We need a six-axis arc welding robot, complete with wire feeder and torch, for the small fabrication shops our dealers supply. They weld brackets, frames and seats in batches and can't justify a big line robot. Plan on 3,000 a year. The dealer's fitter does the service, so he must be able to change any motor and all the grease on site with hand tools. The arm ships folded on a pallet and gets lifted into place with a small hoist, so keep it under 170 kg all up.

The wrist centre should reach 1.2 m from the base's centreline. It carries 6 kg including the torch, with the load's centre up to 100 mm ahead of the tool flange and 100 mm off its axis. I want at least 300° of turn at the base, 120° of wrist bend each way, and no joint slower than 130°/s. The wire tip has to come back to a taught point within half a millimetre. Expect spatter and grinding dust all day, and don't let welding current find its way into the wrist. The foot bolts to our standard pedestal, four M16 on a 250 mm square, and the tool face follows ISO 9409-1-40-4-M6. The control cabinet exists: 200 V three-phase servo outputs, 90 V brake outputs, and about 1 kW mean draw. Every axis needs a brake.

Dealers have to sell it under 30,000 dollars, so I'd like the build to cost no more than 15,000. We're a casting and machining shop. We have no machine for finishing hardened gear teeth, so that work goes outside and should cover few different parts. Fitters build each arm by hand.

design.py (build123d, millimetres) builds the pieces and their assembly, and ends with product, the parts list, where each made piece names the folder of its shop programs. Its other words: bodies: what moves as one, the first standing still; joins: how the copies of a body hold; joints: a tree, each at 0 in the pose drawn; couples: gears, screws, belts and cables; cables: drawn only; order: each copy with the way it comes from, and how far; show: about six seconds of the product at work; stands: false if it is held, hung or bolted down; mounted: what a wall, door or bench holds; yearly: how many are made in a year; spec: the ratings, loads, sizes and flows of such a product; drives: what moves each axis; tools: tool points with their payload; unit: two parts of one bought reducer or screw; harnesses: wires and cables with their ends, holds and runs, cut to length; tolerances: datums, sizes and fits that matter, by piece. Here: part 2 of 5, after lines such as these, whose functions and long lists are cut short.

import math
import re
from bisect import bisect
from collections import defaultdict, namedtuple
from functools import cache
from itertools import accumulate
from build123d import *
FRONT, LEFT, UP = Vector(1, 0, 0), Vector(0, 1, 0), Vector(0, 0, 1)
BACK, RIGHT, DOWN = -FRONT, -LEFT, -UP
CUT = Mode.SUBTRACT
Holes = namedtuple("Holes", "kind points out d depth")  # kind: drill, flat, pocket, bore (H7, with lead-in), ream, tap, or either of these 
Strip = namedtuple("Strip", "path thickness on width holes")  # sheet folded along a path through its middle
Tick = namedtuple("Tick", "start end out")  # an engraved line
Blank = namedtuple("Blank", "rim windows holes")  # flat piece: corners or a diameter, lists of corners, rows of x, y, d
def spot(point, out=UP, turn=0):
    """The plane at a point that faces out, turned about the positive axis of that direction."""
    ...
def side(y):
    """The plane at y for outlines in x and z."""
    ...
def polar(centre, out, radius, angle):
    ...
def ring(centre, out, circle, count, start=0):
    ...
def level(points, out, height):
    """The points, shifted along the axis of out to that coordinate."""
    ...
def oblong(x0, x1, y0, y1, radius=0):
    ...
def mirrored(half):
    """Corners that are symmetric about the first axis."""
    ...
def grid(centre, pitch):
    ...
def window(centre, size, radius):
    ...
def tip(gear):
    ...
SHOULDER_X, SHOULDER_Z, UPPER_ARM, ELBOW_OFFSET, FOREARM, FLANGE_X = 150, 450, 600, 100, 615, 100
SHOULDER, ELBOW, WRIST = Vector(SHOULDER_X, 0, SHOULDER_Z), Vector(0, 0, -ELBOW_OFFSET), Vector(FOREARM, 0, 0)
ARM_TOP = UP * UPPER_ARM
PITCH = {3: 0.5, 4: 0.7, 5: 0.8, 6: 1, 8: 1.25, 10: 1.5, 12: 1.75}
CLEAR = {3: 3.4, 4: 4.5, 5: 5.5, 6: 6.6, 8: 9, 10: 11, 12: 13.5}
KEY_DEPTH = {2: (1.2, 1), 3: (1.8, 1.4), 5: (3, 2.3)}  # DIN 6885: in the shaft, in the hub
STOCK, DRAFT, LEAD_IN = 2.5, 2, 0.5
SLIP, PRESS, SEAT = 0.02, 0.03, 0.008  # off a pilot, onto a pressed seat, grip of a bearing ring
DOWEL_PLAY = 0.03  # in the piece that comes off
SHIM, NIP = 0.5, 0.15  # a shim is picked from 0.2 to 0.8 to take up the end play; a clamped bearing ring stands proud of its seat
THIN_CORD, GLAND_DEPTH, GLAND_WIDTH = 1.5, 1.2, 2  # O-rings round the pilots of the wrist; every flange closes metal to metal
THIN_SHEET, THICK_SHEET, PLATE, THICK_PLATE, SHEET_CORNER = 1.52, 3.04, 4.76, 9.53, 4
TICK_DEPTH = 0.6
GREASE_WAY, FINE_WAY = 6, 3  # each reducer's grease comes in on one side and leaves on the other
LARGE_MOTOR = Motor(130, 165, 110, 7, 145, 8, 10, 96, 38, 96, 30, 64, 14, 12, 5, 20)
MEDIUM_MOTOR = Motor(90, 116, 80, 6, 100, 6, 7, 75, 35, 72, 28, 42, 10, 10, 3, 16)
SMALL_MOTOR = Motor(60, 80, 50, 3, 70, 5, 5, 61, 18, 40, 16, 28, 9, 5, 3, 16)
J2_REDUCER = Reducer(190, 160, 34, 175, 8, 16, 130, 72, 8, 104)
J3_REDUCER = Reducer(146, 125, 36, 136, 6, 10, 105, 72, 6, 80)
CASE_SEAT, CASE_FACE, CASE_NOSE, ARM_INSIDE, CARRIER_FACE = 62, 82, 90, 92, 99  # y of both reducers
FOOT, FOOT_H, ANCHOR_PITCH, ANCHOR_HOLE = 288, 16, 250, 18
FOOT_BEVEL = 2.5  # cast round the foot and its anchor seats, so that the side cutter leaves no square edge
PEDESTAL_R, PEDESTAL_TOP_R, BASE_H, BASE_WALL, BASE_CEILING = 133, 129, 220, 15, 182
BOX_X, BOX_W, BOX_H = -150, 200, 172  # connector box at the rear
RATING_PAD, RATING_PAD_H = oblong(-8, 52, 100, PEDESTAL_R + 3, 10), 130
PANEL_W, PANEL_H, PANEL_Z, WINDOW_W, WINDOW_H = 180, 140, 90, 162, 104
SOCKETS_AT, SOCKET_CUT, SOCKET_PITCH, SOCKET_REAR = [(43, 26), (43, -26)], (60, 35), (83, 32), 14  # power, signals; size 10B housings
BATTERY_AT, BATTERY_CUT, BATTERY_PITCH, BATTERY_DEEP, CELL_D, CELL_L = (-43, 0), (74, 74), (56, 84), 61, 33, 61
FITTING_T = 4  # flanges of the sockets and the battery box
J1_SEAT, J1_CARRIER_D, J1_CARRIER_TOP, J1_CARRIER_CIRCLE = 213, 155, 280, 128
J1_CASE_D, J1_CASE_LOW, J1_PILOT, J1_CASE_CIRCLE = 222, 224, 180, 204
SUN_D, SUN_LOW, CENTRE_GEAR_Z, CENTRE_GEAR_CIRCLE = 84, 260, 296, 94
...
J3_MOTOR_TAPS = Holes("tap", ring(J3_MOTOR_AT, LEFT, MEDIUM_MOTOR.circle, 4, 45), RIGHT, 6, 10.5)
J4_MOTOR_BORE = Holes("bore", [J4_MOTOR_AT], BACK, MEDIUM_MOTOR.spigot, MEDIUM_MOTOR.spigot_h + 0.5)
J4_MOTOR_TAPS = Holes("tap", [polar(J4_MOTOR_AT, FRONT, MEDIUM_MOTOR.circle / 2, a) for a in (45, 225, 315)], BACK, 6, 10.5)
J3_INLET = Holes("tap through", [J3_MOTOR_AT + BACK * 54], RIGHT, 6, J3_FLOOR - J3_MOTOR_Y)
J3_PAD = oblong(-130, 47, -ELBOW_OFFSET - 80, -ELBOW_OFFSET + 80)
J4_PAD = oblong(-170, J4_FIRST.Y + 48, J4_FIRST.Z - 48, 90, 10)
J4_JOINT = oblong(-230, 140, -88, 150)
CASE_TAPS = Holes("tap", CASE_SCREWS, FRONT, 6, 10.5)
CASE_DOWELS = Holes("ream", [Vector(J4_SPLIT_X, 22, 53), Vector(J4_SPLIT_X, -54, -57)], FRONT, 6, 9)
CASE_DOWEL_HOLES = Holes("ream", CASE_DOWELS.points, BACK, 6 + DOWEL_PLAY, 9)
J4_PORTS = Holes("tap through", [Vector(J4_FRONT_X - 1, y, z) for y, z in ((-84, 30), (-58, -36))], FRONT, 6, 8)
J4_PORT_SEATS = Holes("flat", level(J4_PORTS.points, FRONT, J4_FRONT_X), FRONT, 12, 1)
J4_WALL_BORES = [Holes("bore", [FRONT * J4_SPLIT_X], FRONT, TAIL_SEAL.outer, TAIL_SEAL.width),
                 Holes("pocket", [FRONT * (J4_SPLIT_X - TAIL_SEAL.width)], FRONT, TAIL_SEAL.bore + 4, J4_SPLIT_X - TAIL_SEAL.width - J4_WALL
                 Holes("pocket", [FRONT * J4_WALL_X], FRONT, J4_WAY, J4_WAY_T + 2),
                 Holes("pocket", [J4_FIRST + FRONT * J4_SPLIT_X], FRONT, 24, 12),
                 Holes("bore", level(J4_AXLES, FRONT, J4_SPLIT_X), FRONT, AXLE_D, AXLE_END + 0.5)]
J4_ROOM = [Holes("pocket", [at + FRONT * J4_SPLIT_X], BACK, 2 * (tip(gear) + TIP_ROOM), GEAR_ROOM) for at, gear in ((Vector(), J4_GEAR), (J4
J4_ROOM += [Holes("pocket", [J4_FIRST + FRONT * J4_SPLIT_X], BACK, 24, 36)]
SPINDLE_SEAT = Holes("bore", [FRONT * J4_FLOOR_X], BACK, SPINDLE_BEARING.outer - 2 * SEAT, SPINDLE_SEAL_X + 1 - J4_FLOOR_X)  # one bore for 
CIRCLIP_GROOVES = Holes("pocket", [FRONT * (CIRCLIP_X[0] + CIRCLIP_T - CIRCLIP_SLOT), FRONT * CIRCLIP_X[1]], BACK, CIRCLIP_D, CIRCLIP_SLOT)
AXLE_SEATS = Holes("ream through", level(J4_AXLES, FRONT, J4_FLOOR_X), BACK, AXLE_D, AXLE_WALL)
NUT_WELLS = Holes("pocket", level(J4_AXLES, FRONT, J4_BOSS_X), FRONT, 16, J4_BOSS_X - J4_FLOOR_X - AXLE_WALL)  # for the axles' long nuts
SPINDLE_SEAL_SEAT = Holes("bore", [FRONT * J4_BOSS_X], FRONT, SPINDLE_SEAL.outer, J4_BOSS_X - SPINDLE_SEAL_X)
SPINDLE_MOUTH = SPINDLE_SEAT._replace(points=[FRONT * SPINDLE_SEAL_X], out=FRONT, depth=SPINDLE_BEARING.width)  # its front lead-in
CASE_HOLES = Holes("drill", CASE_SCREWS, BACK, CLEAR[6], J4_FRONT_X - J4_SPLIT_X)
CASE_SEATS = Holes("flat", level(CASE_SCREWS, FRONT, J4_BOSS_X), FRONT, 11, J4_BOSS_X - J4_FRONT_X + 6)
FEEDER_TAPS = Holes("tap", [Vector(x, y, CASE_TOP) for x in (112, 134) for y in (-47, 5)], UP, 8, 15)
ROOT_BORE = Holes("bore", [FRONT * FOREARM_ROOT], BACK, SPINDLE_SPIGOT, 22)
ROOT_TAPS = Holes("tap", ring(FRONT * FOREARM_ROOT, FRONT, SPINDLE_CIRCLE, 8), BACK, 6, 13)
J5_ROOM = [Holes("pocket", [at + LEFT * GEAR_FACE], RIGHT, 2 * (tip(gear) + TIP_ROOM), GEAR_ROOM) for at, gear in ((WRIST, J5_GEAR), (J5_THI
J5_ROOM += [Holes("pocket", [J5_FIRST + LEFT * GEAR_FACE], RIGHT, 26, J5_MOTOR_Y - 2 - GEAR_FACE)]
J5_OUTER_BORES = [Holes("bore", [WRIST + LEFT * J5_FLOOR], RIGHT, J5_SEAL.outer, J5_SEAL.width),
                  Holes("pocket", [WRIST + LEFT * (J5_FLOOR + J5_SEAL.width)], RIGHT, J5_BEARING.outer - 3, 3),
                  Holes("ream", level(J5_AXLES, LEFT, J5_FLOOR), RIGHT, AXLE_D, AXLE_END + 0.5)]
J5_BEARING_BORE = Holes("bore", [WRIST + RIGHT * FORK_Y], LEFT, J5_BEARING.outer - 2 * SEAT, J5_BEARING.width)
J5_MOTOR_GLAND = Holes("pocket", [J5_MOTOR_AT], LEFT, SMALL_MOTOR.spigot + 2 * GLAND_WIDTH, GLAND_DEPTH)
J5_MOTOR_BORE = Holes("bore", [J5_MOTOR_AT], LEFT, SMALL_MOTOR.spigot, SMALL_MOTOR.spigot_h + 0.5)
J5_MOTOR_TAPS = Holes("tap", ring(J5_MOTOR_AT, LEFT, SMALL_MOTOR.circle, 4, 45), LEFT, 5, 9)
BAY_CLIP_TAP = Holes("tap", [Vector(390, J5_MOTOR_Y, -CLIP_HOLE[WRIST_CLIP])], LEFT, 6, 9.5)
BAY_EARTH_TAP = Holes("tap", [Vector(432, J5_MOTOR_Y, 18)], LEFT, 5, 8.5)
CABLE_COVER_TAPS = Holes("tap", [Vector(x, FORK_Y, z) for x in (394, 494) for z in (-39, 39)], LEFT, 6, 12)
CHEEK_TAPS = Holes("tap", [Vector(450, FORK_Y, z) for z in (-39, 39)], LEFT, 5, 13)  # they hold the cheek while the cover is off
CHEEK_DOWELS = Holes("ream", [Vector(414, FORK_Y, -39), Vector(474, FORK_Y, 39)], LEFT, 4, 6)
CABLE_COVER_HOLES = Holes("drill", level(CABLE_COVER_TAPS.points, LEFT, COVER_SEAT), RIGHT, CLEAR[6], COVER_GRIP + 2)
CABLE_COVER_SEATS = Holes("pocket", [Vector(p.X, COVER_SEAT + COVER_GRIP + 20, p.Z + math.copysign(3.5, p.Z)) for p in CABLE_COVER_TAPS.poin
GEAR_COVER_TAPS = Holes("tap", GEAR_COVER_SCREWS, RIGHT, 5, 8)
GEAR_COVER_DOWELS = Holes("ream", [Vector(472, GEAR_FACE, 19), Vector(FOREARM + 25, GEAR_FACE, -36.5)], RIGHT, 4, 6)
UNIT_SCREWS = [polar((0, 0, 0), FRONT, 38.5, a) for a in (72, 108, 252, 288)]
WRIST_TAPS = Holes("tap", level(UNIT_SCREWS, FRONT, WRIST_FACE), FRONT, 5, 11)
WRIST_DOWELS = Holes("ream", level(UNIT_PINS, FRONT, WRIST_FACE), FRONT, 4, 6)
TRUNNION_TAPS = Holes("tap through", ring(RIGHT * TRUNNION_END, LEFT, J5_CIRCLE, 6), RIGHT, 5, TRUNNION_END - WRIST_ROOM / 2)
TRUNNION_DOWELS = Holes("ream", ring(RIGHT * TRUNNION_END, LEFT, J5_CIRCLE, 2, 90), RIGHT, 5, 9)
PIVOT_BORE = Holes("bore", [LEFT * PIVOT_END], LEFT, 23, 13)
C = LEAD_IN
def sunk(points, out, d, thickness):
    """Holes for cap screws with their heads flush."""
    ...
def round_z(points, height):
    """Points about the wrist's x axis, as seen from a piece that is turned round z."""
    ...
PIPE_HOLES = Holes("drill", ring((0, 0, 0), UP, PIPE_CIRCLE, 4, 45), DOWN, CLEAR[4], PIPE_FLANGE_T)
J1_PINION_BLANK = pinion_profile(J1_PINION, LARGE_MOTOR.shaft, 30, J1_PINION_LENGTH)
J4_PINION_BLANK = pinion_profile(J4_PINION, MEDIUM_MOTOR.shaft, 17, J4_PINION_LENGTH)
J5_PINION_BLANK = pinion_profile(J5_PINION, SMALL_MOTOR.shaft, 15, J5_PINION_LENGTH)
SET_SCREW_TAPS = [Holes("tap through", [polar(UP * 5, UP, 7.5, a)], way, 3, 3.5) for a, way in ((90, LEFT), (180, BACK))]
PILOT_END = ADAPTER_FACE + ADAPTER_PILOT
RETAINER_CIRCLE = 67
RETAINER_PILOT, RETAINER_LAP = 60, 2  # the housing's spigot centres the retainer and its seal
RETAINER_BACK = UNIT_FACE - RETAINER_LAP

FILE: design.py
FLANGE_HOUSING = [(SPLINE_D + 2 * GLAND_WIDTH, ADAPTER_FACE), (UNIT_D, ADAPTER_FACE, C), (UNIT_D, UNIT_SEAT, C), (UNIT_NOSE_D, UNIT_SEAT), (UNIT_NOSE_D, RETAINER_BACK - NIP, C),
                  (RETAINER_PILOT - SLIP, RETAINER_BACK - NIP), (RETAINER_PILOT - SLIP, UNIT_FACE - NIP, 0.3), (J6_BEARING.outer, UNIT_FACE - NIP, C),
                  (J6_BEARING.outer, J6_BEARING_X), (CUP_D + 4, J6_BEARING_X), (CUP_D + 4, SPLINE_SEAT), (SPLINE_D, SPLINE_SEAT), (SPLINE_D, ADAPTER_FACE + GLAND_DEPTH, 0.3),
                  (SPLINE_D + 2 * GLAND_WIDTH, ADAPTER_FACE + GLAND_DEPTH)]
SPLINE_TAPS = Holes("tap", ring(UP * SPLINE_SEAT, UP, SPLINE_CIRCLE, 8, 22.5), DOWN, 3, 6)
HEAD_ROOMS = Holes("pocket", level(SPLINE_TAPS.points, UP, PILOT_END), UP, 7, 3)  # in the adapter's pilot, over the spline's screws
J6_INLET = Holes("tap", [Vector(0, 0.5 - UNIT_NOSE_D / 2, J6_INLET_X)], RIGHT, 6, 6)  # grease goes in outside the cup, through the teeth and the cam's bearing, and out through the flange
J6_INLET_WAY = Holes("drill", J6_INLET.points, RIGHT, FINE_WAY, (UNIT_NOSE_D - CUP_D) / 2 - 2)
J6_INLET_FACE = Holes("flat", [J6_INLET.points[0] + RIGHT], RIGHT, 10, 1)
RETAINER_TAPS = Holes("tap", ring(UP * (RETAINER_BACK - NIP), UP, RETAINER_CIRCLE, 6, 30), UP, 3, 6)
UNIT_FLUTES = Holes("pocket", round_z(UNIT_SCREWS, RETAINER_BACK), UP, 10, RETAINER_BACK - UNIT_SEAT)
UNIT_HOLES = Holes("drill", round_z(UNIT_SCREWS, ADAPTER_FACE), DOWN, CLEAR[5], UNIT_SEAT - ADAPTER_FACE)
RETAINER_FACE = RETAINER_BACK + RETAINER_T
RETAINER = [(TOOL_D + 1, UNIT_FACE), (RETAINER_PILOT, UNIT_FACE), (RETAINER_PILOT, RETAINER_BACK, 0.3), (UNIT_NOSE_D, RETAINER_BACK, C), (UNIT_NOSE_D, RETAINER_FACE, 1),
            (J6_SEAL.outer, RETAINER_FACE, 0.3), (J6_SEAL.outer, RETAINER_FACE - J6_SEAL.width), (TOOL_D + 1, RETAINER_FACE - J6_SEAL.width)]
RETAINER_HOLES = [*sunk(level(RETAINER_TAPS.points, UP, RETAINER_FACE), UP, 3, RETAINER_T), Holes("pocket", round_z(UNIT_SCREWS, RETAINER_FACE), UP, UNIT_FLUTES.d, RETAINER_T)]
CLAMP_PILOT, RING_SHOULDER = 10, 37
BEARING_CLAMP = [(0, CUP_END - CUP_BOSS_T), (CUP_BORE - SEAT, CUP_END - CUP_BOSS_T, 0.3), (CUP_BORE - SEAT, CUP_END), (CUP_BOSS, CUP_END), (CUP_BOSS, CUP_END + 1), (RING_SHOULDER, CUP_END + 1),
                 (RING_SHOULDER, J6_BEARING_X), (CLAMP_PILOT - SEAT, J6_BEARING_X), (CLAMP_PILOT - SEAT, J6_BEARING_X + 5, C), (0, J6_BEARING_X + 5)]
TOOL_FLANGE = [(0, J6_BEARING_X + NIP), (J6_BEARING.bore, J6_BEARING_X + NIP, C), (J6_BEARING.bore, UNIT_FACE), (RING_SHOULDER, UNIT_FACE), (RING_SHOULDER, UNIT_FACE + 0.5),
               (TOOL_D - SLIP, UNIT_FACE + 0.5, C), (TOOL_D - SLIP, FLANGE_X, C), (0, FLANGE_X)]
CUP_TAPS = Holes("tap", ring(UP * (J6_BEARING_X + NIP), UP, CUP_CIRCLE, 8), DOWN, 4, 8)  # pilots centre cup, clamp and flange; at 4.5 N m each, the screws hold 55 N m by friction
CUP_HOLES = Holes("drill", level(CUP_TAPS.points, UP, J6_BEARING_X), UP, CLEAR[CUP_TAPS.d], J6_BEARING_X - CUP_END)
CLAMP_WAY = Holes("drill", [UP * BEARING_CLAMP[-1][1]], UP, FINE_WAY, BEARING_CLAMP[-1][1] - BEARING_CLAMP[0][1])
CLAMP_BORE = Holes("bore", [UP * (J6_BEARING_X + NIP)], DOWN, CLAMP_PILOT, 6)
TOOL_TAPS = Holes("tap", ring(UP * FLANGE_X, UP, TOOL_CIRCLE, 4, 45), UP, 6, 7.5)
TOOL_DOWEL = Holes("ream", [polar(UP * FLANGE_X, UP, TOOL_CIRCLE / 2, 90)], UP, 6, 6)
TOOL_BORE = Holes("bore", [UP * FLANGE_X], UP, TOOL_PILOT, 6)
J6_OUTLET_SEAT = Holes("flat", [UP * (FLANGE_X - TOOL_BORE.depth)], UP, 11, 4.5)  # sinks the plug and its seal under the pilot bore's floor
J6_OUTLET = Holes("tap through", [J6_OUTLET_SEAT.points[0] + DOWN * J6_OUTLET_SEAT.depth], UP, 6, 5.5)
DISC = [(TOOL_D, DISC_X, C), (DISC_D, DISC_X, 1), (DISC_D, MOUNT_X, 1), (MOUNT_PILOT, MOUNT_X, C), (MOUNT_PILOT, FLANGE_X), (TOOL_D, FLANGE_X)]
INSERT = (5, 8, 10)  # steel thread inserts in the laminate: inner thread, outer thread, length
MOUNT_TAPS = Holes("tap", ring(UP * MOUNT_X, UP, MOUNT_CIRCLE, 4), UP, INSERT[0], INSERT[2])
INSERT_TAPS = MOUNT_TAPS._replace(d=INSERT[1], depth=INSERT[2] + 0.5)
MOUNT_DOWEL = Holes("ream", [polar(UP * MOUNT_X, UP, MOUNT_CIRCLE / 2, 22.5)], UP, 4, 7)
DISC_HOLES = [Holes("drill", level(TOOL_TAPS.points, UP, MOUNT_X), UP, CLEAR[6], MOUNT_X - FLANGE_X), Holes("flat", level(TOOL_TAPS.points, UP, MOUNT_X), UP, 13, MOUNT_X - DISC_SEAT),
              Holes("ream through", level(TOOL_DOWEL.points, UP, MOUNT_X), UP, 6, MOUNT_X - FLANGE_X), MOUNT_DOWEL, INSERT_TAPS]
MOUNT = [(0, MOUNT_X - 3), (MOUNT_PILOT - SLIP, MOUNT_X - 3, C), (MOUNT_PILOT - SLIP, MOUNT_X), (DISC_D - 2, MOUNT_X, C), (DISC_D - 2, MOUNT_X + MOUNT_T, 1), (44, MOUNT_X + MOUNT_T),
         (26, PIN_X), (PIN_D - SLIP, PIN_X), (PIN_D - SLIP, PIN_END, 1), (0, PIN_END)]
MOUNT_HOLES = [Holes(kind, level(pattern.points, UP, MOUNT_X + MOUNT_T), UP, d, MOUNT_T) for kind, pattern, d in (("drill", MOUNT_TAPS, CLEAR[5]), ("ream through", MOUNT_DOWEL, 4 + DOWEL_PLAY))]

# ---- Torch arm and its cap, in the torch's frame
OFF_HAND = Plane(ON_HAND.inverse())
EYE_L, EYE_TAIL = 24, 24
EYE = [(*tuple(OFF_HAND.from_local_coords((x, 0, z)))[::2], r) for x, z, r in ((PIN_X, 20, 10), (PIN_X, -EYE_TAIL, 3), (PIN_X + EYE_L, -EYE_TAIL, 3), (PIN_X + EYE_L, 16, 10))]
TORCH_ARM = [(CLAMP_L / 2, -24, 10), (CLAMP_L / 2, -SLIT / 2), (-CLAMP_L / 2, -SLIT / 2), (-CLAMP_L / 2, -22, 10), *EYE]
EYE_BORE = Holes("bore", [OFF_HAND.from_local_coords((PIN_X, 0, 0))], -OFF_HAND.x_dir, PIN_D, EYE_L)
EYE_SLIT = [tuple(OFF_HAND.from_local_coords((x, 0, z)))[::2] for x, z in oblong(PIN_X - 1, PIN_X + EYE_L + 1, -EYE_TAIL - 1, 0)]
PINCH_AT = OFF_HAND.from_local_coords((PIN_X + EYE_L / 2, 0, -15))
PINCH_TAP = Holes("tap through", [PINCH_AT + RIGHT * (SLIT / 2)], LEFT, 6, (TORCH_ARM_T - SLIT) / 2)
PINCH_HOLES = sunk([PINCH_AT + LEFT * (TORCH_ARM_T / 2)], LEFT, 6, (TORCH_ARM_T - SLIT) / 2)
MOUNT_CROSS_HOLE = Holes("ream through", [Vector(PIN_D / 2, 0, PIN_X + EYE_L / 2)], FRONT, 5, PIN_D)  # a cross pin clocks the arm on its mount
EYE_CROSS_HOLE = Holes("ream through", [OFF_HAND.from_local_coords((PIN_X + EYE_L / 2, TORCH_ARM_T / 2, 0))], LEFT, MOUNT_CROSS_HOLE.d, TORCH_ARM_T)
ARM_BACK = (Vector(EYE[0][0], 0, EYE[0][1]) - Vector(TORCH_ARM[3][0], 0, TORCH_ARM[3][1])).normalized()
SPARE_TAPS = Holes("tap", [Vector(TORCH_ARM[3][0], 0, TORCH_ARM[3][1]) + ARM_BACK * s for s in (12, 34)], LEFT.cross(ARM_BACK), 6, 9)  # in the arm's back, for a seam sensor
INDEX_DOWEL = Holes("ream", [DOWN * 7], UP, 4, 10)  # stands 2 out of the saddle, in the neck's index hole
CAP_TAPS = Holes("tap", [Vector(x, y, -SLIT / 2) for x, y in grid((0, 0), (16, 24))], UP, 4, 11)
CAP_HOLES = Holes("drill", level(CAP_TAPS.points, UP, SLIT / 2), DOWN, CLEAR[4], CAP_H - SLIT / 2)
CAP_OUTLINE = window((0, 0), (CLAMP_L, TORCH_ARM_T), 2)

# ---- Threads of bought units
J1_CASE_TAPS = Holes("tap", TURRET_HOLES.points, UP, 10, 21)
PIPE_TAPS = Holes("tap", level(PIPE_HOLES.points, UP, J1_SEAT), DOWN, 4, 8)
SUN_TAPS = Holes("tap through", ring(UP * CENTRE_GEAR_Z, UP, CENTRE_GEAR_CIRCLE, 6), UP, 6, 10)
CARRIER_TAPS = {unit: Holes("tap", ring(UP * CARRIER_FACE, UP, unit.out_circle, unit.out_screws), UP, 10, 20) for unit in (J2_REDUCER, J3_REDUCER)}
CARRIER_DOWELS = {unit: Holes("ream", [polar(UP * CARRIER_FACE, UP, unit.pin_circle / 2, 180 / unit.out_screws)], UP, 10, 11) for unit in CARRIER_TAPS}
LID_TAP = Holes("tap", [UP * FITTING_T], UP, 4, 10)
HOLDER_TAPS = Holes("tap through", [FRONT * (k * HOLDER_PITCH / 2) for k in (-1, 1)], DOWN, 5, 12)
PLUG_TAP = Holes("tap through", [Vector(FEEDER_NOSE - 14, 0, WIRE_Z + 30)], UP, 6, 22)  # its screw locks the power pin
FOOT_TAPS = [Holes("tap", [Vector(x, y, 24) for x in (0, 38)], way, 8, 15) for y, way in zip(FEEDER_FOOT_Y, (RIGHT, LEFT))]

# ---- Sheet pieces
T = THICK_SHEET
BRACKET_CLIP_HOLE = Holes("drill", [Vector(BRACKET_REACH, 0, BRACKET_RISE)], FRONT, CLEAR[6], PLATE)
CLIP_BRACKET = Strip([(-12, PLATE / 2), (BRACKET_REACH - PLATE / 2, PLATE / 2), (BRACKET_REACH - PLATE / 2, BRACKET_RISE + 12)], PLATE, side(BRACKET_W / 2), BRACKET_W,
                     [Holes("drill", [Vector(0, k * BRACKET_PITCH / 2, PLATE) for k in (-1, 1)], UP, CLEAR[6], PLATE), BRACKET_CLIP_HOLE])
ELBOW_BACK, ELBOW_LEG = -18, WRIST_CLIP / 2 + CLIP_WALL
ELBOW_CLIP_HOLE = Holes("drill", [Vector(ELBOW_BACK, 34, 44)], BACK, CLEAR[6], T)
TAIL_CLIP_HOLE = Holes("drill", [Vector(20, ELBOW_LEG, CLIP_HOLE[WRIST_CLIP])], RIGHT, CLEAR[6], T)
ELBOW_BRACKET = Strip([(50, CASE_SEAT + T / 2), (ELBOW_BACK + T / 2, CASE_SEAT + T / 2), (ELBOW_BACK + T / 2, ELBOW_LEG + T / 2), (30, ELBOW_LEG + T / 2)], T, Plane.XY.offset(4), 56,
                      [Holes("drill", ELBOW_BRACKET_TAPS.points, RIGHT, CLEAR[6], T), ELBOW_CLIP_HOLE, TAIL_CLIP_HOLE])
COVER_TOP = PAD_Y + COVER_H
COVER_HALF = [(COVER_W / 2 + COVER_FLANGE + 2, PAD_Y + THIN_SHEET / 2), (COVER_W / 2, PAD_Y + THIN_SHEET / 2), (COVER_W / 2, COVER_TOP - THIN_SHEET / 2)]
HARNESS_COVER = Strip(COVER_HALF + [(-x, y) for x, y in COVER_HALF[::-1]], THIN_SHEET, Plane.XY.offset(COVER_Z[0]), COVER_Z[1] - COVER_Z[0],
                      [Holes("drill", COVER_TAPS.points, RIGHT, CLEAR[5], THIN_SHEET),
                       Holes("drill", [Vector(0, COVER_TOP, z + p.X) for z in HOLDER_Z for p in HOLDER_TAPS.points], LEFT, CLEAR[5], THIN_SHEET)])
FEEDER_LEGS, FEEDER_LEG_TOP = (FEEDER_FOOT_Y[0] - INSULATION - PLATE / 2, FEEDER_FOOT_Y[1] + INSULATION + PLATE / 2), 117
FEEDER_BRACKET = Strip([(FEEDER_LEGS[0], FEEDER_LEG_TOP), *((y, CASE_TOP + PLATE / 2) for y in FEEDER_LEGS), (FEEDER_LEGS[1], FEEDER_LEG_TOP)], PLATE, Plane.YZ.offset(86), 74,
                       [Holes("drill", FEEDER_TAPS.points, DOWN, CLEAR[8], PLATE),
                        *(Holes("drill", [(ON_ELBOW * Pos(p + taps.out * INSULATION)).position for p in taps.points], -taps.out, BUSH_D + 0.5, PLATE) for taps in FOOT_TAPS)])
INSULATING_PLATE = Blank(oblong(-15, 53, 9, 48, 4), [], [(p.X, p.Z, BUSH_D + 0.5) for p in FOOT_TAPS[0].points])
PANEL = Blank(window((0, 0), (PANEL_W, PANEL_H), 6), [window(BATTERY_AT, BATTERY_CUT, 2), *(window(at, SOCKET_CUT, 2) for at in SOCKETS_AT)],
              [(p.Y, p.Z - PANEL_Z, CLEAR[5]) for p in PANEL_TAPS.points])
FITTING_TAPS = Holes("tap through", [Vector(p) for at, pitch in ((BATTERY_AT, BATTERY_PITCH), *((at, SOCKET_PITCH) for at in SOCKETS_AT)) for p in grid(at, pitch)], DOWN, 4, PLATE)
PANEL_EARTH_TAP = Holes("tap through", [Vector(SOCKETS_AT[0][0] - 24, 0, PLATE)], UP, 5, PLATE)
SHOULDER_PLATE, HUB_PLATE = (Blank(HUB_RECESS - 2, [], [(0, 0, 48), *((p.X, p.Y, CLEAR[10]) for p in taps.points)]) for taps in CARRIER_TAPS.values())  # spread the screws' load
FORK_CHEEK = Blank(mirrored([(358.5, 39.5, 3), (384, 44.5, 60), (420, 45.5, 200), (495, 45.5, 200), (548, 39.5, 300), (FOREARM + 36, 35.5, 35)]), [COVER_BAY],
                   [(FOREARM, 0, PIVOT_BEARING.outer - 4)])
CHEEK_HOLES = [Holes("drill", level(CABLE_COVER_TAPS.points, LEFT, COVER_SEAT), LEFT, CLEAR[6], THICK_PLATE), *sunk(level(CHEEK_TAPS.points, LEFT, COVER_SEAT), LEFT, 5, THICK_PLATE)]

# ---- Holes of the J5 gear cover
J5_PORTS = Holes("tap through", level([J5_FIRST, WRIST + FRONT * 20], LEFT, GEAR_FACE - PORT_BOSS), RIGHT, 6, PORT_BOSS)
GEAR_COVER_HOLES = [Holes("ream through", level(J5_AXLES, LEFT, GEAR_FACE), LEFT, AXLE_D, GEAR_COVER_BOSS),
                    Holes("drill", GEAR_COVER_TAPS.points, LEFT, CLEAR[5], GEAR_COVER_T), Holes("ream through", GEAR_COVER_DOWELS.points, LEFT, 4 + DOWEL_PLAY, GEAR_COVER_T),
                    J5_PORTS._replace(points=level(J5_PORTS.points, LEFT, GEAR_FACE), out=LEFT, depth=GEAR_COVER_BOSS)]
NUT_FACES = Holes("flat", level(J5_AXLES, LEFT, GEAR_FACE - GEAR_COVER_BOSS), RIGHT, 18, GEAR_COVER_BOSS - AXLE_WALL)
PORT_FACES = Holes("flat", level(J5_PORTS.points, LEFT, GEAR_FACE - GEAR_COVER_BOSS), RIGHT, NUT_FACES.d, GEAR_COVER_BOSS - PORT_BOSS)


# ---- Zero marks: each pair lines up when its axis is at zero, to set the encoders by
def radial(centre, out, angle, inner, outer):
    return Tick(polar(centre, out, inner, angle), polar(centre, out, outer, angle), out)


BASE_TICK = radial(UP * BASE_H, UP, STOP_PITCH / 2, J1_CASE_D / 2 - 3, RIM_R)
J1_CASE_TICK = Tick(*(polar(UP * z, UP, J1_CASE_D / 2, STOP_PITCH / 2) for z in (J1_CASE_LOW, J1_CASE_LOW + 10)), polar((0, 0, 0), UP, 1, STOP_PITCH / 2))
NOSE_TICKS = {unit: Tick(*(Vector(0, unit.pilot / 2, z) for z in (CASE_FACE + 1, CASE_NOSE)), LEFT) for unit in CARRIER_TAPS}  # the reducers come with theirs
HUB_TICKS = [radial(at + LEFT * ARM_INSIDE, RIGHT, 90, r - 6, r + 1) for at, r in ((Vector(), SHOULDER_HUB_R), (ARM_TOP, ELBOW_HUB_R))]

CASE_TICK, ROOT_TICK = radial(FRONT * J4_BOSS_X, FRONT, 0, TUBE_R + 1.5, J4_BOSS_D / 2), radial(FRONT * FOREARM_ROOT, BACK, 0, TUBE_R - 5, TUBE_R + 1)
CHEEK_TICK, WRIST_TICK = radial(WRIST + LEFT * FORK_Y, RIGHT, 90, 30, 37), radial(LEFT * WRIST_HALF, LEFT, 90, 35, 46)
RETAINER_TICK, FLANGE_TICK = radial(UP * RETAINER_FACE, UP, 0, J6_SEAL.outer / 2 + 1.5, WRIST_HALF + 1), radial(UP * FLANGE_X, UP, 0, TOOL_CIRCLE / 2, TOOL_D / 2 + 1)


# ---- Features
def outline(corners, on=Plane.XY):
    """A sketch of a polygon; a third number rounds that corner."""
    runs = []
    for before, here, after in zip(corners[-1:] + corners, corners, corners[1:] + corners[:1]):
        corner = Vector(here[:2])
        a, b = ((Vector(p[:2]) - corner).normalized() for p in (before, after))
        half, r = math.radians(a.get_angle(b)) / 2, sum(here[2:])
        runs.append([corner + a * r / math.tan(half), corner + (a + b).normalized() * (r / math.sin(half) - r), corner + b * r / math.tan(half)] if r else [corner])
    with BuildSketch(on) as sketch:
        with BuildLine():
            for here, after in zip(runs, runs[1:] + runs[:1]):
                if len(here) == 3:
                    ThreePointArc(*here)
                Line(here[-1], after[0])
        make_face()
    return sketch.sketch


def prism(corners, on, way, taper=0, mode=Mode.ADD):
    extrude(outline(corners, on), way.length, way.normalized(), taper=taper, mode=mode)


def chamfered(profile):
    """Corners (diameter, height) of a turned profile; a third number chamfers that corner."""
    points = []
    for before, here, after in zip(profile[-1:] + profile, profile, profile[1:] + profile[:1]):
        corner = Vector(here[0] / 2, here[1])
        ends = [corner + (Vector(p[0] / 2, p[1]) - corner).normalized() * here[2] for p in (before, after)] if len(here) > 2 else [corner]
        points += [(2 * p.X, p.Y) for p in ends]
    return points


def revolved(corners, on=Plane.XY, mode=Mode.ADD):
    """Revolves corners (radius, height, rounding) about the plane's normal."""
    revolve(outline(corners, Plane(on.origin, on.x_dir, -on.y_dir)), Axis(on.origin, on.z_dir), mode=mode)


def turned(profile, on=Plane.XY, mode=Mode.ADD):
    revolved([(d / 2, h) for d, h in chamfered(profile)], on, mode)


def rod(d, low, high, on=Plane.XY, mode=Mode.ADD):
    turned([(0, low), (d, low), (d, high), (0, high)], on, mode)


def boss(d, low, high, on):
    """A cast boss, d across at its top."""
    foot = d / 2 + abs(high - low) * math.tan(math.radians(2 * DRAFT))
    revolved([(0, low), (foot, low), (d / 2, high), (0, high)], on)


def tap_drill(d):
    return round(d - PITCH[d] + 0.01, 1)


def drilled(*patterns):
    """Cuts patterns of holes and bores. A blind thread has its tap drill under it."""
    cutters = []
    for kind, points, out, d, depth in patterns:
        section = [(0, 0), (d / 2, 0), (d / 2, -depth), (0, -depth)]
        if kind == "tap":
            r, deep = tap_drill(d) / 2, depth + 2 * PITCH[d]
            section[3:] = [(r, -depth), (r, -deep), (0, -deep - r * math.tan(math.radians(20)))]
        if kind == "bore":
            section[1:2] = [(d / 2 + LEAD_IN, 0), (d / 2, -LEAD_IN)]
        with BuildPart() as hole:
            revolved(section)
        cutters += [spot(p, out, 10) * hole.solid() for p in points]
    add(cutters, mode=CUT)


def engraved(*ticks):
    """Cuts V-grooves of 90 degrees."""
    for start, end, out in ticks:
        with BuildSketch(Plane((start + end) / 2 + out * 0.1, end - start, out)) as line:
            SlotCenterToCenter((end - start).length, 2 * TICK_DEPTH + 0.25)
        extrude(line.sketch, -TICK_DEPTH - 0.1, taper=45, mode=CUT)


def folded(strip):
    """Sheet bent at an inner radius of one thickness, with round corners."""
    with BuildPart() as sheet:
        with BuildSketch(strip.on):
            with BuildLine():
                FilletPolyline(*strip.path, radius=1.5 * strip.thickness)
            trace(line_width=strip.thickness)
        extrude(amount=strip.width, dir=strip.on.z_dir)
        corners = [strip.on.from_local_coords((*strip.path[end], z)) for end in (0, -1) for z in (0, strip.width)]
        fillet([edge for edge in sheet.edges() if any((edge.center() - c).length < 0.01 for c in corners)], SHEET_CORNER)
        drilled(*strip.holes)
    return sheet.part


def cut_out(blank, thickness):
    with BuildSketch() as flat:
        add(outline(blank.rim)) if isinstance(blank.rim, list) else Circle(blank.rim / 2)
        for corners in blank.windows:
            add(outline(corners), mode=CUT)
        for x, y, d in blank.holes:
            with Locations((x, y)):
                Circle(d / 2, mode=CUT)
    extrude(flat.sketch, thickness, UP)


def toothed(gear, profile):
    """A turned blank round z with involute teeth of 20 degrees, one of them on +x."""
    pitch, over = gear.module * gear.teeth / 2, tip(gear) + 0.1
    base, root = pitch * math.cos(math.radians(20)), pitch - 1.25 * gear.module
    foot, low, high = max(base, root), min(p[1] for p in profile) - 1, max(p[1] for p in profile) + 1

    def roll(r):
        return math.tan(math.acos(base / r)) - math.acos(base / r)

    def flank(r, tooth, hand):
        half = (math.pi / 2 - gear.thinned / gear.module) / gear.teeth + roll(pitch) - roll(max(r, base))
        angle = 2 * math.pi * tooth / gear.teeth + hand * half
        return r * math.cos(angle), r * math.sin(angle), low

    edges = []
    for k in range(gear.teeth):
        for hand in (-1, 1):
            edges.append(Edge.make_spline([Vector(flank(foot + (over - foot) * (n / 5) ** 1.5, k, hand)) for n in range(6)]))
            if foot > root:
                edges.append(Edge.make_line(flank(root, k, hand), flank(foot, k, hand)))
        edges.append(Edge.make_line(flank(over, k, -1), flank(over, k, 1)))
        edges.append(Edge.make_line(flank(root, k, 1), flank(root, k + 1, -1)))
    turned(profile)
    extrude(Face(Wire(edges)), high - low, UP, mode=Mode.INTERSECT)


def keyway(bore, key, low, high):
    prism(oblong(0, bore / 2 + KEY_DEPTH[key][1], -key / 2, key / 2), Plane.XY.offset(low), UP * (high - low), mode=CUT)


def key_plane(shaft, key, length, middle):
    """The floor of a parallel key's seat, on the +x side of a shaft along z."""
    return Plane((shaft / 2 - KEY_DEPTH[key][0], 0, middle), UP, FRONT)


def key_seat(shaft, key, length, middle):
    with BuildSketch(key_plane(shaft, key, length, middle)) as slot:
        SlotOverall(length, key)
    extrude(slot.sketch, key, mode=CUT)


def cast_section(x, y0, y1, z0, z1, above, below, mid):
    """A full oval across X, widest at the parting height mid and drafted from there."""
    y, half, edges = (y0 + y1) / 2, (y1 - y0) / 2, []
    for high, power in ((z1 - mid, above), (z0 - mid, below)):
        lean = math.tan(math.radians(1.5)) * abs(high)
        turns = [k * math.pi / 400 for k in range(401)]
        rise = [abs(math.sin(t)) ** (2 / power) if 0 < k < 400 else 0 for k, t in enumerate(turns)]
        fine = [(y + (half - lean * r) * math.copysign(abs(math.cos(t)) ** (2 / power), math.cos(t)), mid + high * r) for t, r in zip(turns, rise)]
        run = [0, *accumulate(math.dist(a, b) for a, b in zip(fine, fine[1:]))]
        points = [Vector(x, *fine[0])]
        for s in (run[-1] * k / 16 for k in range(1, 16)):
            i = bisect(run, s) - 1
            a, b = Vector(x, *fine[i]), Vector(x, *fine[i + 1])
            points.append(a + (b - a) * ((s - run[i]) / (run[i + 1] - run[i])))
        ways = [Vector(0, -lean, way * high).normalized() * (run[-1] / 16) for way in (1, -1)]
        edges.append(Edge.make_spline([*points, Vector(x, *fine[-1])], ways, parameters=list(range(17)), scale=False))
    return Wire(edges)


def evened(rows, count):
    """Rows at even steps, on curves through the given ones that never overshoot."""
    steps = [math.hypot(b[0] - a[0], max(abs(v - u) for u, v in zip(a[1:5], b[1:5]))) for a, b in zip(rows, rows[1:])]
    rates = [[(v - u) / h for u, v in zip(a, b)] for a, b, h in zip(rows, rows[1:], steps)]
    slopes = [rates[0], *([2 * p * q / (p + q) if p * q > 0 else 0 for p, q in zip(a, b)] for a, b in zip(rates, rates[1:])), rates[-1]]
    for i in range(count):
        s, k = i * sum(steps) / (count - 1), 0
        while k < len(steps) - 1 and s > steps[k]:
            s, k = s - steps[k], k + 1
        t, h = s / steps[k], steps[k]
        yield [(1 + 2 * t) * (1 - t) ** 2 * a + t * (1 - t) ** 2 * h * p + t * t * (3 - 2 * t) * b + t * t * (t - 1) * h * q
               for a, b, p, q in zip(rows[k], rows[k + 1], slopes[k], slopes[k + 1])]


def sculpted(rows, mid, on, count=20, mode=Mode.ADD):
    """Lofts a cast body along the plane's X through rows (x, y0, y1, z0, z1, fullness above, fullness below)."""
    add(Solid.make_loft([on * cast_section(*row, mid) for row in evened(rows, count)]), mode=mode)


STANDING, LYING = Plane((0, 0, 0), UP, LEFT), Plane((0, 0, 0), FRONT, LEFT)  # lofts along z and along x, parted across y


# ---- Castings: the skin as cast, with its stock; the rooms that cores leave; the machined piece
@cache
def base_skin():
    with BuildPart() as skin:
        revolved([(0, -FOOT_H), (PEDESTAL_R + 1, -FOOT_H), (PEDESTAL_TOP_R, BASE_H + STOCK, 2), (0, BASE_H + STOCK)], spot((0, 0, 0), UP, 270))
        for corners, top in ((oblong(BOX_X - STOCK - 3, 0, -BOX_W / 2, BOX_W / 2, 12), BOX_H), (RATING_PAD, RATING_PAD_H)):
            with BuildPart() as block:
                prism(corners, Plane.XY.offset(-FOOT_H), UP * (top + FOOT_H), taper=1.1)
                fillet(block.edges().group_by(Axis.Z)[-1], 6)
            fillet(skin.edges(Select.NEW), 4)
        split(bisect_by=Plane.XY.offset(-STOCK))
        revolved([(0, FOOT_H), (PEDESTAL_R + 8, FOOT_H), (PEDESTAL_R - 1, FOOT_H + 9), (0, FOOT_H + 9)], spot((0, 0, 0), UP, 180))
        with BuildPart() as foot:
            prism(oblong(-FOOT / 2, FOOT / 2, -FOOT / 2, FOOT / 2, 8), Plane.XY.offset(-STOCK), UP * (FOOT_H + 2 + STOCK), taper=DRAFT)
            chamfer(foot.edges().group_by(Axis.Z)[-1], FOOT_BEVEL)
            for seat in ANCHOR_SEATS.points:
                turned([(ANCHOR_SEATS.d + k * 4 * FOOT_BEVEL, FOOT_BEVEL if k else -FOOT_BEVEL) for k in (-1, 0, 1)], spot(seat), CUT)
    return skin.part


@cache
def base_room():
    inside = PEDESTAL_R - BASE_WALL
    with BuildPart() as room:
        revolved([(0, -STOCK), (inside, -STOCK), (inside - 4, BASE_CEILING, 12), (0, BASE_CEILING)])
        prism(oblong(-WINDOW_W / 2, WINDOW_W / 2, PANEL_Z - WINDOW_H / 2, PANEL_Z + WINDOW_H / 2, 8), Plane.YZ, FRONT * (BOX_X - 10))
    return room.part


def make_base():
    with BuildPart() as base:
        add(base_skin())
        add(base_room(), mode=CUT)
        split(bisect_by=Plane.XY)
        split(bisect_by=Plane.XY.offset(BASE_H), keep=Keep.BOTTOM)
        split(bisect_by=Plane.YZ.offset(BOX_X))
        drilled(ANCHOR_HOLES, ANCHOR_SEATS, J1_RECESS, PIPE_HOLE, J1_CARRIER_TAPS, RIM_TAPS, PANEL_TAPS, CEILING_TAPS, BASE_EARTH_TAP)
        drilled(DRAIN_WELL, DRAIN_FACE, DRAIN_TAP, DRAIN_WAY)
        engraved(BASE_TICK)
    return base.part


def roof(low, high, parting, mode=Mode.INTERSECT):
    """Drafts level faces at these heights both ways from a parting across y."""
    fall = 200 * math.tan(math.radians(1.2))
    prism([(parting - 200, low + fall), (parting, low), (parting + 200, low + fall), (parting + 200, high - fall), (parting, high), (parting - 200, high - fall)],
          Plane.YZ.offset(-300), FRONT * 600, mode=mode)


def slab(sketch, low, high, rounds=(0, 0)):
    """A cast wall across y, drafted both ways from its sketch on the parting, its two rims rounded."""
    parting = sketch.face().center().Y
    with BuildPart() as wall:
        extrude(sketch, parting - low, RIGHT, taper=DRAFT)
        extrude(sketch, high - parting, LEFT, taper=DRAFT)
        for end, radius in zip((0, -1), rounds):
            if radius:
                fillet(wall.faces().sort_by(Axis.Y)[end].edges(), radius)
    add(wall.part)


DECK_OUTLINE = [(-200, TURRET_PARTING), (-199, 0, 12), (-134, -130, 24), (46, -92, 10), (50, TURRET_PARTING), (-76, 88, 8), (-110, 88, 6), (-114, 38, 8)]
SUMP_OUTLINE = [(-125.5, TURRET_PARTING), (-123.5, -68, 22), (-16, -98), (18, TURRET_PARTING), (-100, 56)]
J1_LUG_OUTLINE = [(-25, -70), (-22, -J1_STOP_R - 22, 20), (22, -J1_STOP_R - 22, 20), (25, -70)]


@cache
def turret_skin():
    crown = [(p.X, p.Z) for p in (polar(SHOULDER, LEFT, CHEEK_R, a) for a in (-68, 30, 128))]
    with BuildSketch(side(TURRET_PARTING)) as cheek:
        with BuildLine():
            ThreePointArc(*crown)
            FilletPolyline(crown[-1], (94, 270), (36, 290), (25, 420), crown[0], radius=14)
        make_face()
    with BuildPart() as deck:  # carries the J1 motor, the harness brackets and the rear eyebolt
        prism(DECK_OUTLINE, Plane.XY.offset(TURRET_TOP - 24), UP * 36)
        roof(TURRET_TOP - DECK_T, TURRET_TOP + 20, TURRET_PARTING)
    with BuildPart() as skin:
        sculpted([(*row, 1.9, 2.35) for row in DRUM_ROWS], TURRET_PARTING, STANDING, 12)
        add(deck.part)
        prism(SUMP_OUTLINE, Plane.XY.offset(TURRET_LOW - 8), UP * 70)  # round the pinion
        prism(J1_LUG_OUTLINE, Plane.XY.offset(TURRET_LOW - 8), UP * 90)  # holds the J1 stop pin
        roof(TURRET_LOW - 5, TURRET_TOP + 5, TURRET_PARTING)
        slab(cheek.sketch, CHEEK_BACK + 1, CASE_SEAT - 2, (10, 4))
        boss(J2_REDUCER.outer + 6, CASE_SEAT - 6, CASE_SEAT + STOCK, spot(SHOULDER, LEFT))
        boss(LARGE_MOTOR.corners + 4, CHEEK_BACK + 4, CHEEK_BACK - STOCK, spot(SHOULDER, LEFT))
        for at in level(J2_STOP_HOLES.points, LEFT, 0):
            r = STOP_BOSS / 2
            revolved([(0, CHEEK_BACK + 2), (r + 1, CHEEK_BACK + 2, 5), (r + 1.5, TURRET_PARTING), (r, CASE_SEAT + STOCK), (0, CASE_SEAT + STOCK)], spot(at, LEFT, 45))
    return skin.part


@cache
def turret_rooms():
    with BuildPart() as gears:
        revolved([(0, TURRET_LOW - 8), (85, TURRET_LOW - 8), (85, CENTRE_BEARING_Z - 5, 4), (0, CENTRE_BEARING_Z - 5)])
        _, (mouth,), _, d, depth = J1_MOTOR_BORES[1]
        revolved([(0, STOCK - depth), (d / 2 - STOCK, STOCK - depth, 4), (d / 2 - STOCK, -STOCK, 4), (0, -STOCK)], spot(mouth))  # the pinion's room
    with BuildPart() as reducer:
        revolved([(0, CHEEK_BACK - STOCK), (52, CHEEK_BACK - STOCK), (52, J2_FLOOR + STOCK, 4), (77, J2_FLOOR + STOCK, 4), (77, CASE_SEAT + STOCK), (0, CASE_SEAT + STOCK)], spot(SHOULDER, LEFT))
    return [gears.part, reducer.part]


def make_turret():
    with BuildPart() as turret:
        add(turret_skin())
        split(bisect_by=Plane.XY.offset(TURRET_LOW))
        for area in DECK_FACES:
            prism(oblong(*area), Plane.XY.offset(TURRET_TOP), UP * 8, mode=CUT)
        drilled(*J1_BORES, TURRET_HOLES, TURRET_SEATS, *J1_MOTOR_BORES, J1_MOTOR_TAPS, DECK_TAPS, J1_STOP_HOLE, LIFTING_TAPS, REAR_LIFTING_TAP, J1_INLET)
        drilled(J2_FACE, J2_PAD, J2_BORE, J2_MOTOR_BORE, J2_CASE_TAPS, J2_MOTOR_TAPS, J2_INLET)
        drilled(J2_STOP_FACES, J2_STOP_HOLES)
    return turret.part


@cache
def upper_arm_skin():
    inside = ARM_INSIDE - STOCK
    with BuildPart() as skin:
        sculpted([(*row, 5, 4) for row in ARM_ROWS], ARM_PARTING, STANDING)
        r, top = SHOULDER_HUB_R, SHOULDER_HUB_Y
        revolved([(0, inside), (r - 1, inside), (r, ARM_PARTING), (r - 2, top - 11, 14), (63, top - 6, 3), (61, top, 3), (45, top), (43, SHOULDER_RECESS_Y + STOCK, 3),
                  (0, SHOULDER_RECESS_Y + STOCK)], spot((0, 0, 0), LEFT, 180))
        r, top = ELBOW_HUB_R, ELBOW_HUB_Y
        revolved([(0, inside), (r - 1, inside), (r, ARM_PARTING), (r - 3, top, 7), (45, top), (43, ELBOW_RECESS_Y + STOCK, 3), (0, ELBOW_RECESS_Y + STOCK)], spot(ARM_TOP, LEFT))
        for at in COVER_TAPS.points + ARM_EARTH_TAP.points:
            boss(14, -14, STOCK, spot(at, LEFT))
        for at in ARM_CLIP_TAPS.points:
            boss(20, -14, STOCK, spot(at, LEFT))
        for at, r, (first, last) in ((Vector(), J2_STOP_R, J2_LUG), (ARM_TOP, J3_STOP_R, J3_LUG)):  # stop lugs
            corners = [polar(at, LEFT, r + k * LUG_W / 2, a) for k, a in ((-1, first), (-1, last), (1, last), (1, first))]
            prism([(p.X, p.Z, 4) for p in corners], side(ARM_INSIDE + 6), RIGHT * (ARM_INSIDE + 6 - LUG_Y), taper=DRAFT)
    return skin.part


@cache
def upper_arm_room():
    rows = [(z, x0 + ARM_WALL, x1 - ARM_WALL, y0 + ARM_WALL, y1 - ARM_WALL, 2.2, 4) for z, x0, x1, y0, y1 in ARM_ROWS[2:5]]
    with BuildPart() as room:
        sculpted([(145, *rows[0][1:]), rows[1], (490, *rows[2][1:])], ARM_PARTING + 7, STANDING, 6)
        for z in CORE_HOLES:
            rod(CORE_HOLE_D, ARM_INSIDE - 1, ARM_PARTING + 5, spot(UP * z, LEFT, 30))
    return room.part


def make_upper_arm():
    with BuildPart() as arm:
        add(upper_arm_skin())
        add(upper_arm_room(), mode=CUT)
        drilled(*HUB_FACES, ARM_PADS)
        drilled(*HUB_PILOTS, *HUB_RECESSES, *HUB_HOLES, HUB_DOWELS, HUB_OUTLETS, *HUB_WAYS, TOOLING_HOLES, COVER_TAPS, ARM_CLIP_TAPS, ARM_EARTH_TAP)
        engraved(*HUB_TICKS)
    return arm.part


WALL_OUTLINE = [(CASE_SEAT + 2, -83), (CASE_SEAT + 2, 66), (ELBOW_PARTING, 67), (-152, 63, 30), (-152, -24, 16), (-106, -67, 20), (ELBOW_PARTING, -84)]  # y, z, radius


@cache
def elbow_housing_skin():
    with BuildPart() as skin:
        prism(WALL_OUTLINE, Plane.YZ.offset(J4_WALL_X - 10), FRONT * 36)
        prism([(J4_WALL_X - 1, -153), (J4_SPLIT_X + 1, -153), (J4_SPLIT_X + 5, ELBOW_PARTING), (J4_SPLIT_X + 4, 70), (J4_WALL_X - 4, 70), (J4_WALL_X - 5, ELBOW_PARTING)],
              Plane.XY.offset(-90), UP * 180, mode=Mode.INTERSECT)
        slab(outline(oblong(16, 70, -72, -27, 6), side(ELBOW_PARTING)), J3_MOTOR_Y + 2, CASE_SEAT, (3, 0))
        slab(outline([(-62, -80, 6), (-34, -2, 14), (8, 0, 10), (22, 64, 12), (72, 64, 6), (72, -90, 6)], side(ELBOW_PARTING)), CASE_SEAT - 20, CASE_SEAT + STOCK, (3, 0))
        revolved([(0, J3_MOTOR_Y - STOCK), (BARREL_R - 2, J3_MOTOR_Y - STOCK, 12), (BARREL_R, ELBOW_PARTING), (BARREL_R - 0.5, CASE_SEAT + STOCK), (0, CASE_SEAT + STOCK)], spot(ELBOW, LEFT, 180))
        for angle in J3_STOP_ANGLES:  # ears for the stop pins
            ear = outline(oblong(BARREL_R / 2, J3_STOP_R + STOP_BOSS / 2, -STOP_BOSS / 2, STOP_BOSS / 2, 17), spot(ELBOW + LEFT * ELBOW_PARTING, LEFT, angle))
            slab(ear, CASE_SEAT - J3_STOP_HOLES.depth, CASE_SEAT + STOCK, (3, 0))
    return skin.part


@cache
def elbow_housing_room():
    narrow, wide = MEDIUM_MOTOR.spigot / 2 - STOCK, J3_REDUCER.pilot / 2 - STOCK
    with BuildPart() as room:
        revolved([(0, J3_MOTOR_Y - STOCK), (narrow, J3_MOTOR_Y - STOCK), (narrow, J3_FLOOR + STOCK, 4), (wide, J3_FLOOR + STOCK, 4), (wide, CASE_SEAT + STOCK), (0, CASE_SEAT + STOCK)], spot(ELBOW, LEFT))
    return room.part


def make_elbow_housing():
    with BuildPart() as housing:
        add(elbow_housing_skin())
        split(bisect_by=side(CASE_SEAT))
        prism(J4_JOINT, Plane.YZ.offset(J4_SPLIT_X), FRONT * 10, mode=CUT)
        prism(J3_PAD, side(J3_MOTOR_Y), RIGHT * 10, mode=CUT)
        prism(J4_PAD, Plane.YZ.offset(J4_WALL_X), BACK * 10, mode=CUT)
        drilled(J3_BORE, J3_MOTOR_BORE, J3_CASE_TAPS, J3_STOP_HOLES, ELBOW_BRACKET_TAPS, J3_MOTOR_TAPS, J3_INLET)
        drilled(J4_MOTOR_BORE, J4_MOTOR_TAPS, *J4_WALL_BORES, CASE_TAPS, CASE_DOWELS)
    return housing.part


def gear_room(pockets, mode):
    """The rooms of the gears as cast, with draft and stock."""
    for _, (at,), out, d, depth in pockets:
        revolved([(0, -STOCK - 1), (d / 2 - STOCK, -STOCK - 1), (d / 2 - STOCK - 1, depth - STOCK, 3), (0, depth - STOCK)], spot(at, -out), mode)


CASE_SUMP = [(-115, -36, 10), (-98, -54, 10), (-46, -47, 8), (-50, -6, 8), (-72, 7, 8), (-72, 47, 8), (-112, 40, 10)]  # y, z, radius


@cache
def gear_case_skin():
    with BuildPart() as skin:
        prism(CASE_OUTLINE, Plane.YZ.offset(J4_SPLIT_X - STOCK), FRONT * (J4_FRONT_X - J4_SPLIT_X + STOCK), taper=DRAFT)
        fillet(skin.faces().sort_by(Axis.X)[-1].edges(), 4)
        revolved([(0, J4_FRONT_X - 2), (J4_BOSS_D / 2 + 1, J4_FRONT_X - 2), (J4_BOSS_D / 2 - 3, J4_BOSS_X + STOCK, 4), (0, J4_BOSS_X + STOCK)], Plane.YZ)
        fillet(skin.edges(Select.NEW), 4)
    return skin.part


@cache
def gear_case_room():
    rear, length = Plane.YZ.offset(J4_SPLIT_X - STOCK), J4_BOSS_X - J4_SPLIT_X
    with BuildPart() as post:
        boss(NUT_WELLS.d + 12, J4_FRONT_X - 4, J4_FLOOR_X - STOCK + 0.5, spot(J4_SECOND, FRONT))
    with BuildPart() as room:
        prism(CASE_SUMP, rear, FRONT * (J4_FRONT_X - J4_SPLIT_X - 5), taper=DRAFT)
        fillet(room.faces().sort_by(Axis.X)[-1].edges(), 3)
        gear_room(J4_ROOM[:3], Mode.ADD)
        revolved([(0, 0), (35, 0), (32, length, 4), (0, length)], rear)
        add(post.part, mode=CUT)
    return room.part


def make_gear_case():
    with BuildPart() as case:
        add(gear_case_skin())
        add(gear_case_room(), mode=CUT)
        split(bisect_by=Plane.YZ.offset(J4_SPLIT_X))
        split(bisect_by=Plane.YZ.offset(J4_BOSS_X), keep=Keep.BOTTOM)
        split(bisect_by=Plane.XY.offset(CASE_TOP), keep=Keep.BOTTOM)
        drilled(*J4_ROOM, SPINDLE_SEAT, AXLE_SEATS, CASE_HOLES, CASE_SEATS, CASE_DOWEL_HOLES, FEEDER_TAPS, J4_PORT_SEATS, J4_PORTS, NUT_WELLS)
        drilled(CIRCLIP_GROOVES, SPINDLE_SEAL_SEAT, SPINDLE_MOUTH)
        engraved(CASE_TICK)
    return case.part

def fork_reliefs(mode):
    for corners in (FORK_RELIEF[::-1], [(x, -z) for x, z in FORK_RELIEF]):
        prism(corners, side(FORK_Y + 2 * STOCK), RIGHT * (2 * FORK_Y + STOCK), taper=3, mode=mode)


@cache
def forearm_skin():
    rows = [(x, -half, half, *rest) for x, half, *rest in FOREARM_ROWS + [(x, half, *FOREARM_ROWS[-1][2:]) for x, half in NOSE_ROWS]]
    with BuildPart() as skin:
        sculpted(rows, 0, LYING, 56)
        prism([(FOREARM_ROOT - 3, 0), (FOREARM_ROOT - 1, GEAR_FACE - STOCK), (FOREARM + 47, GEAR_FACE - STOCK), (FOREARM + 48.2, STOCK - FORK_Y), (FORK_ROOT + 1.8, STOCK - FORK_Y), (FORK_ROOT, 0),
               (FORK_ROOT - 0.7, FORK_Y + STOCK), (COVER_START - 1, FORK_Y + STOCK), (COVER_START - 40, 70), (FOREARM_ROOT - 1, 70)], Plane.XY.offset(-60), UP * 120, mode=Mode.INTERSECT)
        slab(outline(TOP_PAD, side(0)), -TOP_PAD_W / 2, TOP_PAD_W / 2, (1.5, 1.5))
        gear_room(J5_ROOM, CUT)
        fork_reliefs(CUT)
    return skin.part


@cache
def forearm_room():
    with BuildPart() as room:
        revolved([(0, FOREARM_ROOT - 3), (15, FOREARM_ROOT - 3), (15, FOREARM_ROOT + 21, 3), (TUBE_BORE / 2, FOREARM_ROOT + 21, 6), (TUBE_BORE / 2, 330, 20), (27, BAY_X[0] + 8), (0, BAY_X[0] + 8)], Plane.YZ)
        prism(oblong(BAY_X[0] - 1, BAY_X[1] + 1, -BAY_H / 2 - 1, BAY_H / 2 + 1, 10), side(J5_MOTOR_Y + STOCK), LEFT * (FORK_Y - J5_MOTOR_Y))
        prism(oblong(414, 444, -24, 10, 8), side(J5_MOTOR_Y + STOCK), RIGHT * 20, taper=DRAFT)  # evens out the wall under the bay
    return room.part


def make_forearm():
    with BuildPart() as forearm:
        add(forearm_skin())
        add(forearm_room(), mode=CUT)
        prism([(FOREARM_ROOT, GEAR_FACE), (FOREARM + 60, GEAR_FACE), (FOREARM + 60, -FORK_Y), (FORK_ROOT + 2, -FORK_Y), (FORK_ROOT + 2, FORK_Y), (COVER_START, FORK_Y),
               (COVER_START, 70), (FOREARM_ROOT, 70)], Plane.XY.offset(-60), UP * 120, mode=Mode.INTERSECT)
        prism(BAY_OUTLINE, side(J5_MOTOR_Y), LEFT * 4, mode=CUT)
        drilled(ROOT_BORE, ROOT_TAPS, *J5_ROOM, *J5_OUTER_BORES, GEAR_COVER_TAPS, GEAR_COVER_DOWELS)
        drilled(J5_BEARING_BORE, J5_MOTOR_GLAND, J5_MOTOR_BORE, J5_MOTOR_TAPS, BAY_CLIP_TAP, BAY_EARTH_TAP, CABLE_COVER_TAPS, CHEEK_TAPS, CHEEK_DOWELS)
        engraved(ROOT_TICK)
    return forearm.part


@cache
def cable_cover_skin():
    *rows, (end, r, crown) = CABLE_COVER_ROWS
    foot, parting = FORK_Y - STOCK, COVER_SEAT - STOCK
    for f in (1, 0.97, 0.87, 0.7, 0.5, 0.3, 0.12):
        rows.append((end - r + r * math.sqrt(1 - f * f), r * f, foot + (crown - foot) * (1 - 0.75 * (1 - f) ** 3)))
    with BuildPart() as skin:
        sculpted([(x, -half, half, foot - 12, top, 4, 2) for x, half, top in rows], foot - 2, LYING, 36)
        start = rows[0][0]
        prism([(start + 0.5, parting), (end - 1.2, parting), (end - 3, parting + 45), (start + 2.3, parting + 45)], Plane.XY.offset(-60), UP * 120, mode=Mode.INTERSECT)
        for corners, ceiling, radius in COVER_ROOMS:
            with BuildPart(mode=CUT) as room:
                prism(corners, side(parting), LEFT * (ceiling - parting), taper=DRAFT)
                fillet(room.faces().sort_by(Axis.Y)[-1].edges(), radius)
        prism(COVER_PANEL, side(COVER_PANEL_Y), LEFT * 4, taper=-10, mode=CUT)
    return skin.part


def make_cable_cover():
    with BuildPart() as cover:
        add(cable_cover_skin())
        split(bisect_by=side(COVER_SEAT), keep=Keep.BOTTOM)
        drilled(CABLE_COVER_HOLES, CABLE_COVER_SEATS)
    return cover.part


WRIST_OUTLINE = [(WRIST_REAR, -38, 14), (0, -43, 60), (WRIST_FACE + 30, -45, 12), (WRIST_FACE + 30, 45, 12), (0, 43, 60), (WRIST_REAR, 38, 14)]
TRUNNIONS = [(RIGHT, J5_BEARING.bore + SEAT, TRUNNION_END), (LEFT, PIVOT_BEARING.bore + SEAT, PIVOT_END)]  # way, diameter, end


@cache
def wrist_housing_skin():  # its front end is the core's print
    with BuildPart() as skin:
        slab(outline(WRIST_OUTLINE, side(0)), -WRIST_HALF, WRIST_HALF, (9, 9))
        for way, d, end in TRUNNIONS:
            boss(d + 3, WRIST_HALF - 1, end + STOCK, spot((0, 0, 0), way))
    return skin.part


@cache
def wrist_housing_room():
    with BuildPart() as room:
        prism(oblong(-WRIST_ROOM / 2, WRIST_ROOM / 2, -WRIST_ROOM / 2, WRIST_ROOM / 2, 6), Plane.YZ.offset(WRIST_REAR + 7), FRONT * (WRIST_FACE - WRIST_REAR))
        fillet(room.faces().sort_by(Axis.X)[0].edges(), 5)
    return room.part


def make_wrist_housing():
    with BuildPart() as housing:
        add(wrist_housing_skin())
        add(wrist_housing_room(), mode=CUT)
        split(bisect_by=Plane.YZ.offset(WRIST_FACE), keep=Keep.BOTTOM)
        for way, d, end in TRUNNIONS:
            turned([(0, end), (d, end, LEAD_IN), (d, FORK_Y), (d + 10, FORK_Y), (d + 10, end + 5), (0, end + 5)], spot((0, 0, 0), way), CUT)
        drilled(WRIST_TAPS, WRIST_DOWELS, TRUNNION_TAPS, TRUNNION_DOWELS, PIVOT_BORE)
        engraved(WRIST_TICK)
    return housing.part


@cache
def gear_cover_skin():
    with BuildPart() as skin:
        prism(GEAR_COVER, side(GEAR_FACE + STOCK), RIGHT * (GEAR_COVER_T + STOCK), taper=DRAFT)
        for at in GEAR_COVER_HOLES[0].points:
            boss(NUT_FACES.d + 8, GEAR_COVER_T - 1, GEAR_COVER_BOSS, spot(at, RIGHT))
            fillet(skin.edges(Select.NEW), 2)
        for at in GEAR_COVER_HOLES[-1].points:
            boss(14, GEAR_COVER_T - 1, GEAR_COVER_BOSS, spot(at, RIGHT))
            fillet(skin.edges(Select.NEW), 2)
    return skin.part


def make_gear_cover():
    with BuildPart() as cover:
        add(gear_cover_skin())
        split(bisect_by=side(GEAR_FACE))
        drilled(*GEAR_COVER_HOLES, NUT_FACES, PORT_FACES)
    return cover.part


# ---- Gears and shafts
def keyed_gear(gear, profile, key, holes=()):
    with BuildPart() as wheel:
        toothed(gear, profile)
        keyway(profile[0][0], key, 0, profile[-1][1])
        for pattern in holes:
            drilled(pattern)
    return wheel.part


def bolted_gear(gear, profile, holes):
    with BuildPart() as wheel:
        toothed(gear, profile)
        drilled(*holes)
    return wheel.part


def make_j1_pinion():
    return keyed_gear(J1_PINION, J1_PINION_BLANK, LARGE_MOTOR.key)


def make_j4_pinion():
    return keyed_gear(J4_PINION, J4_PINION_BLANK, MEDIUM_MOTOR.key)


def make_j5_pinion():
    return keyed_gear(J5_PINION, J5_PINION_BLANK, SMALL_MOTOR.key, SET_SCREW_TAPS)
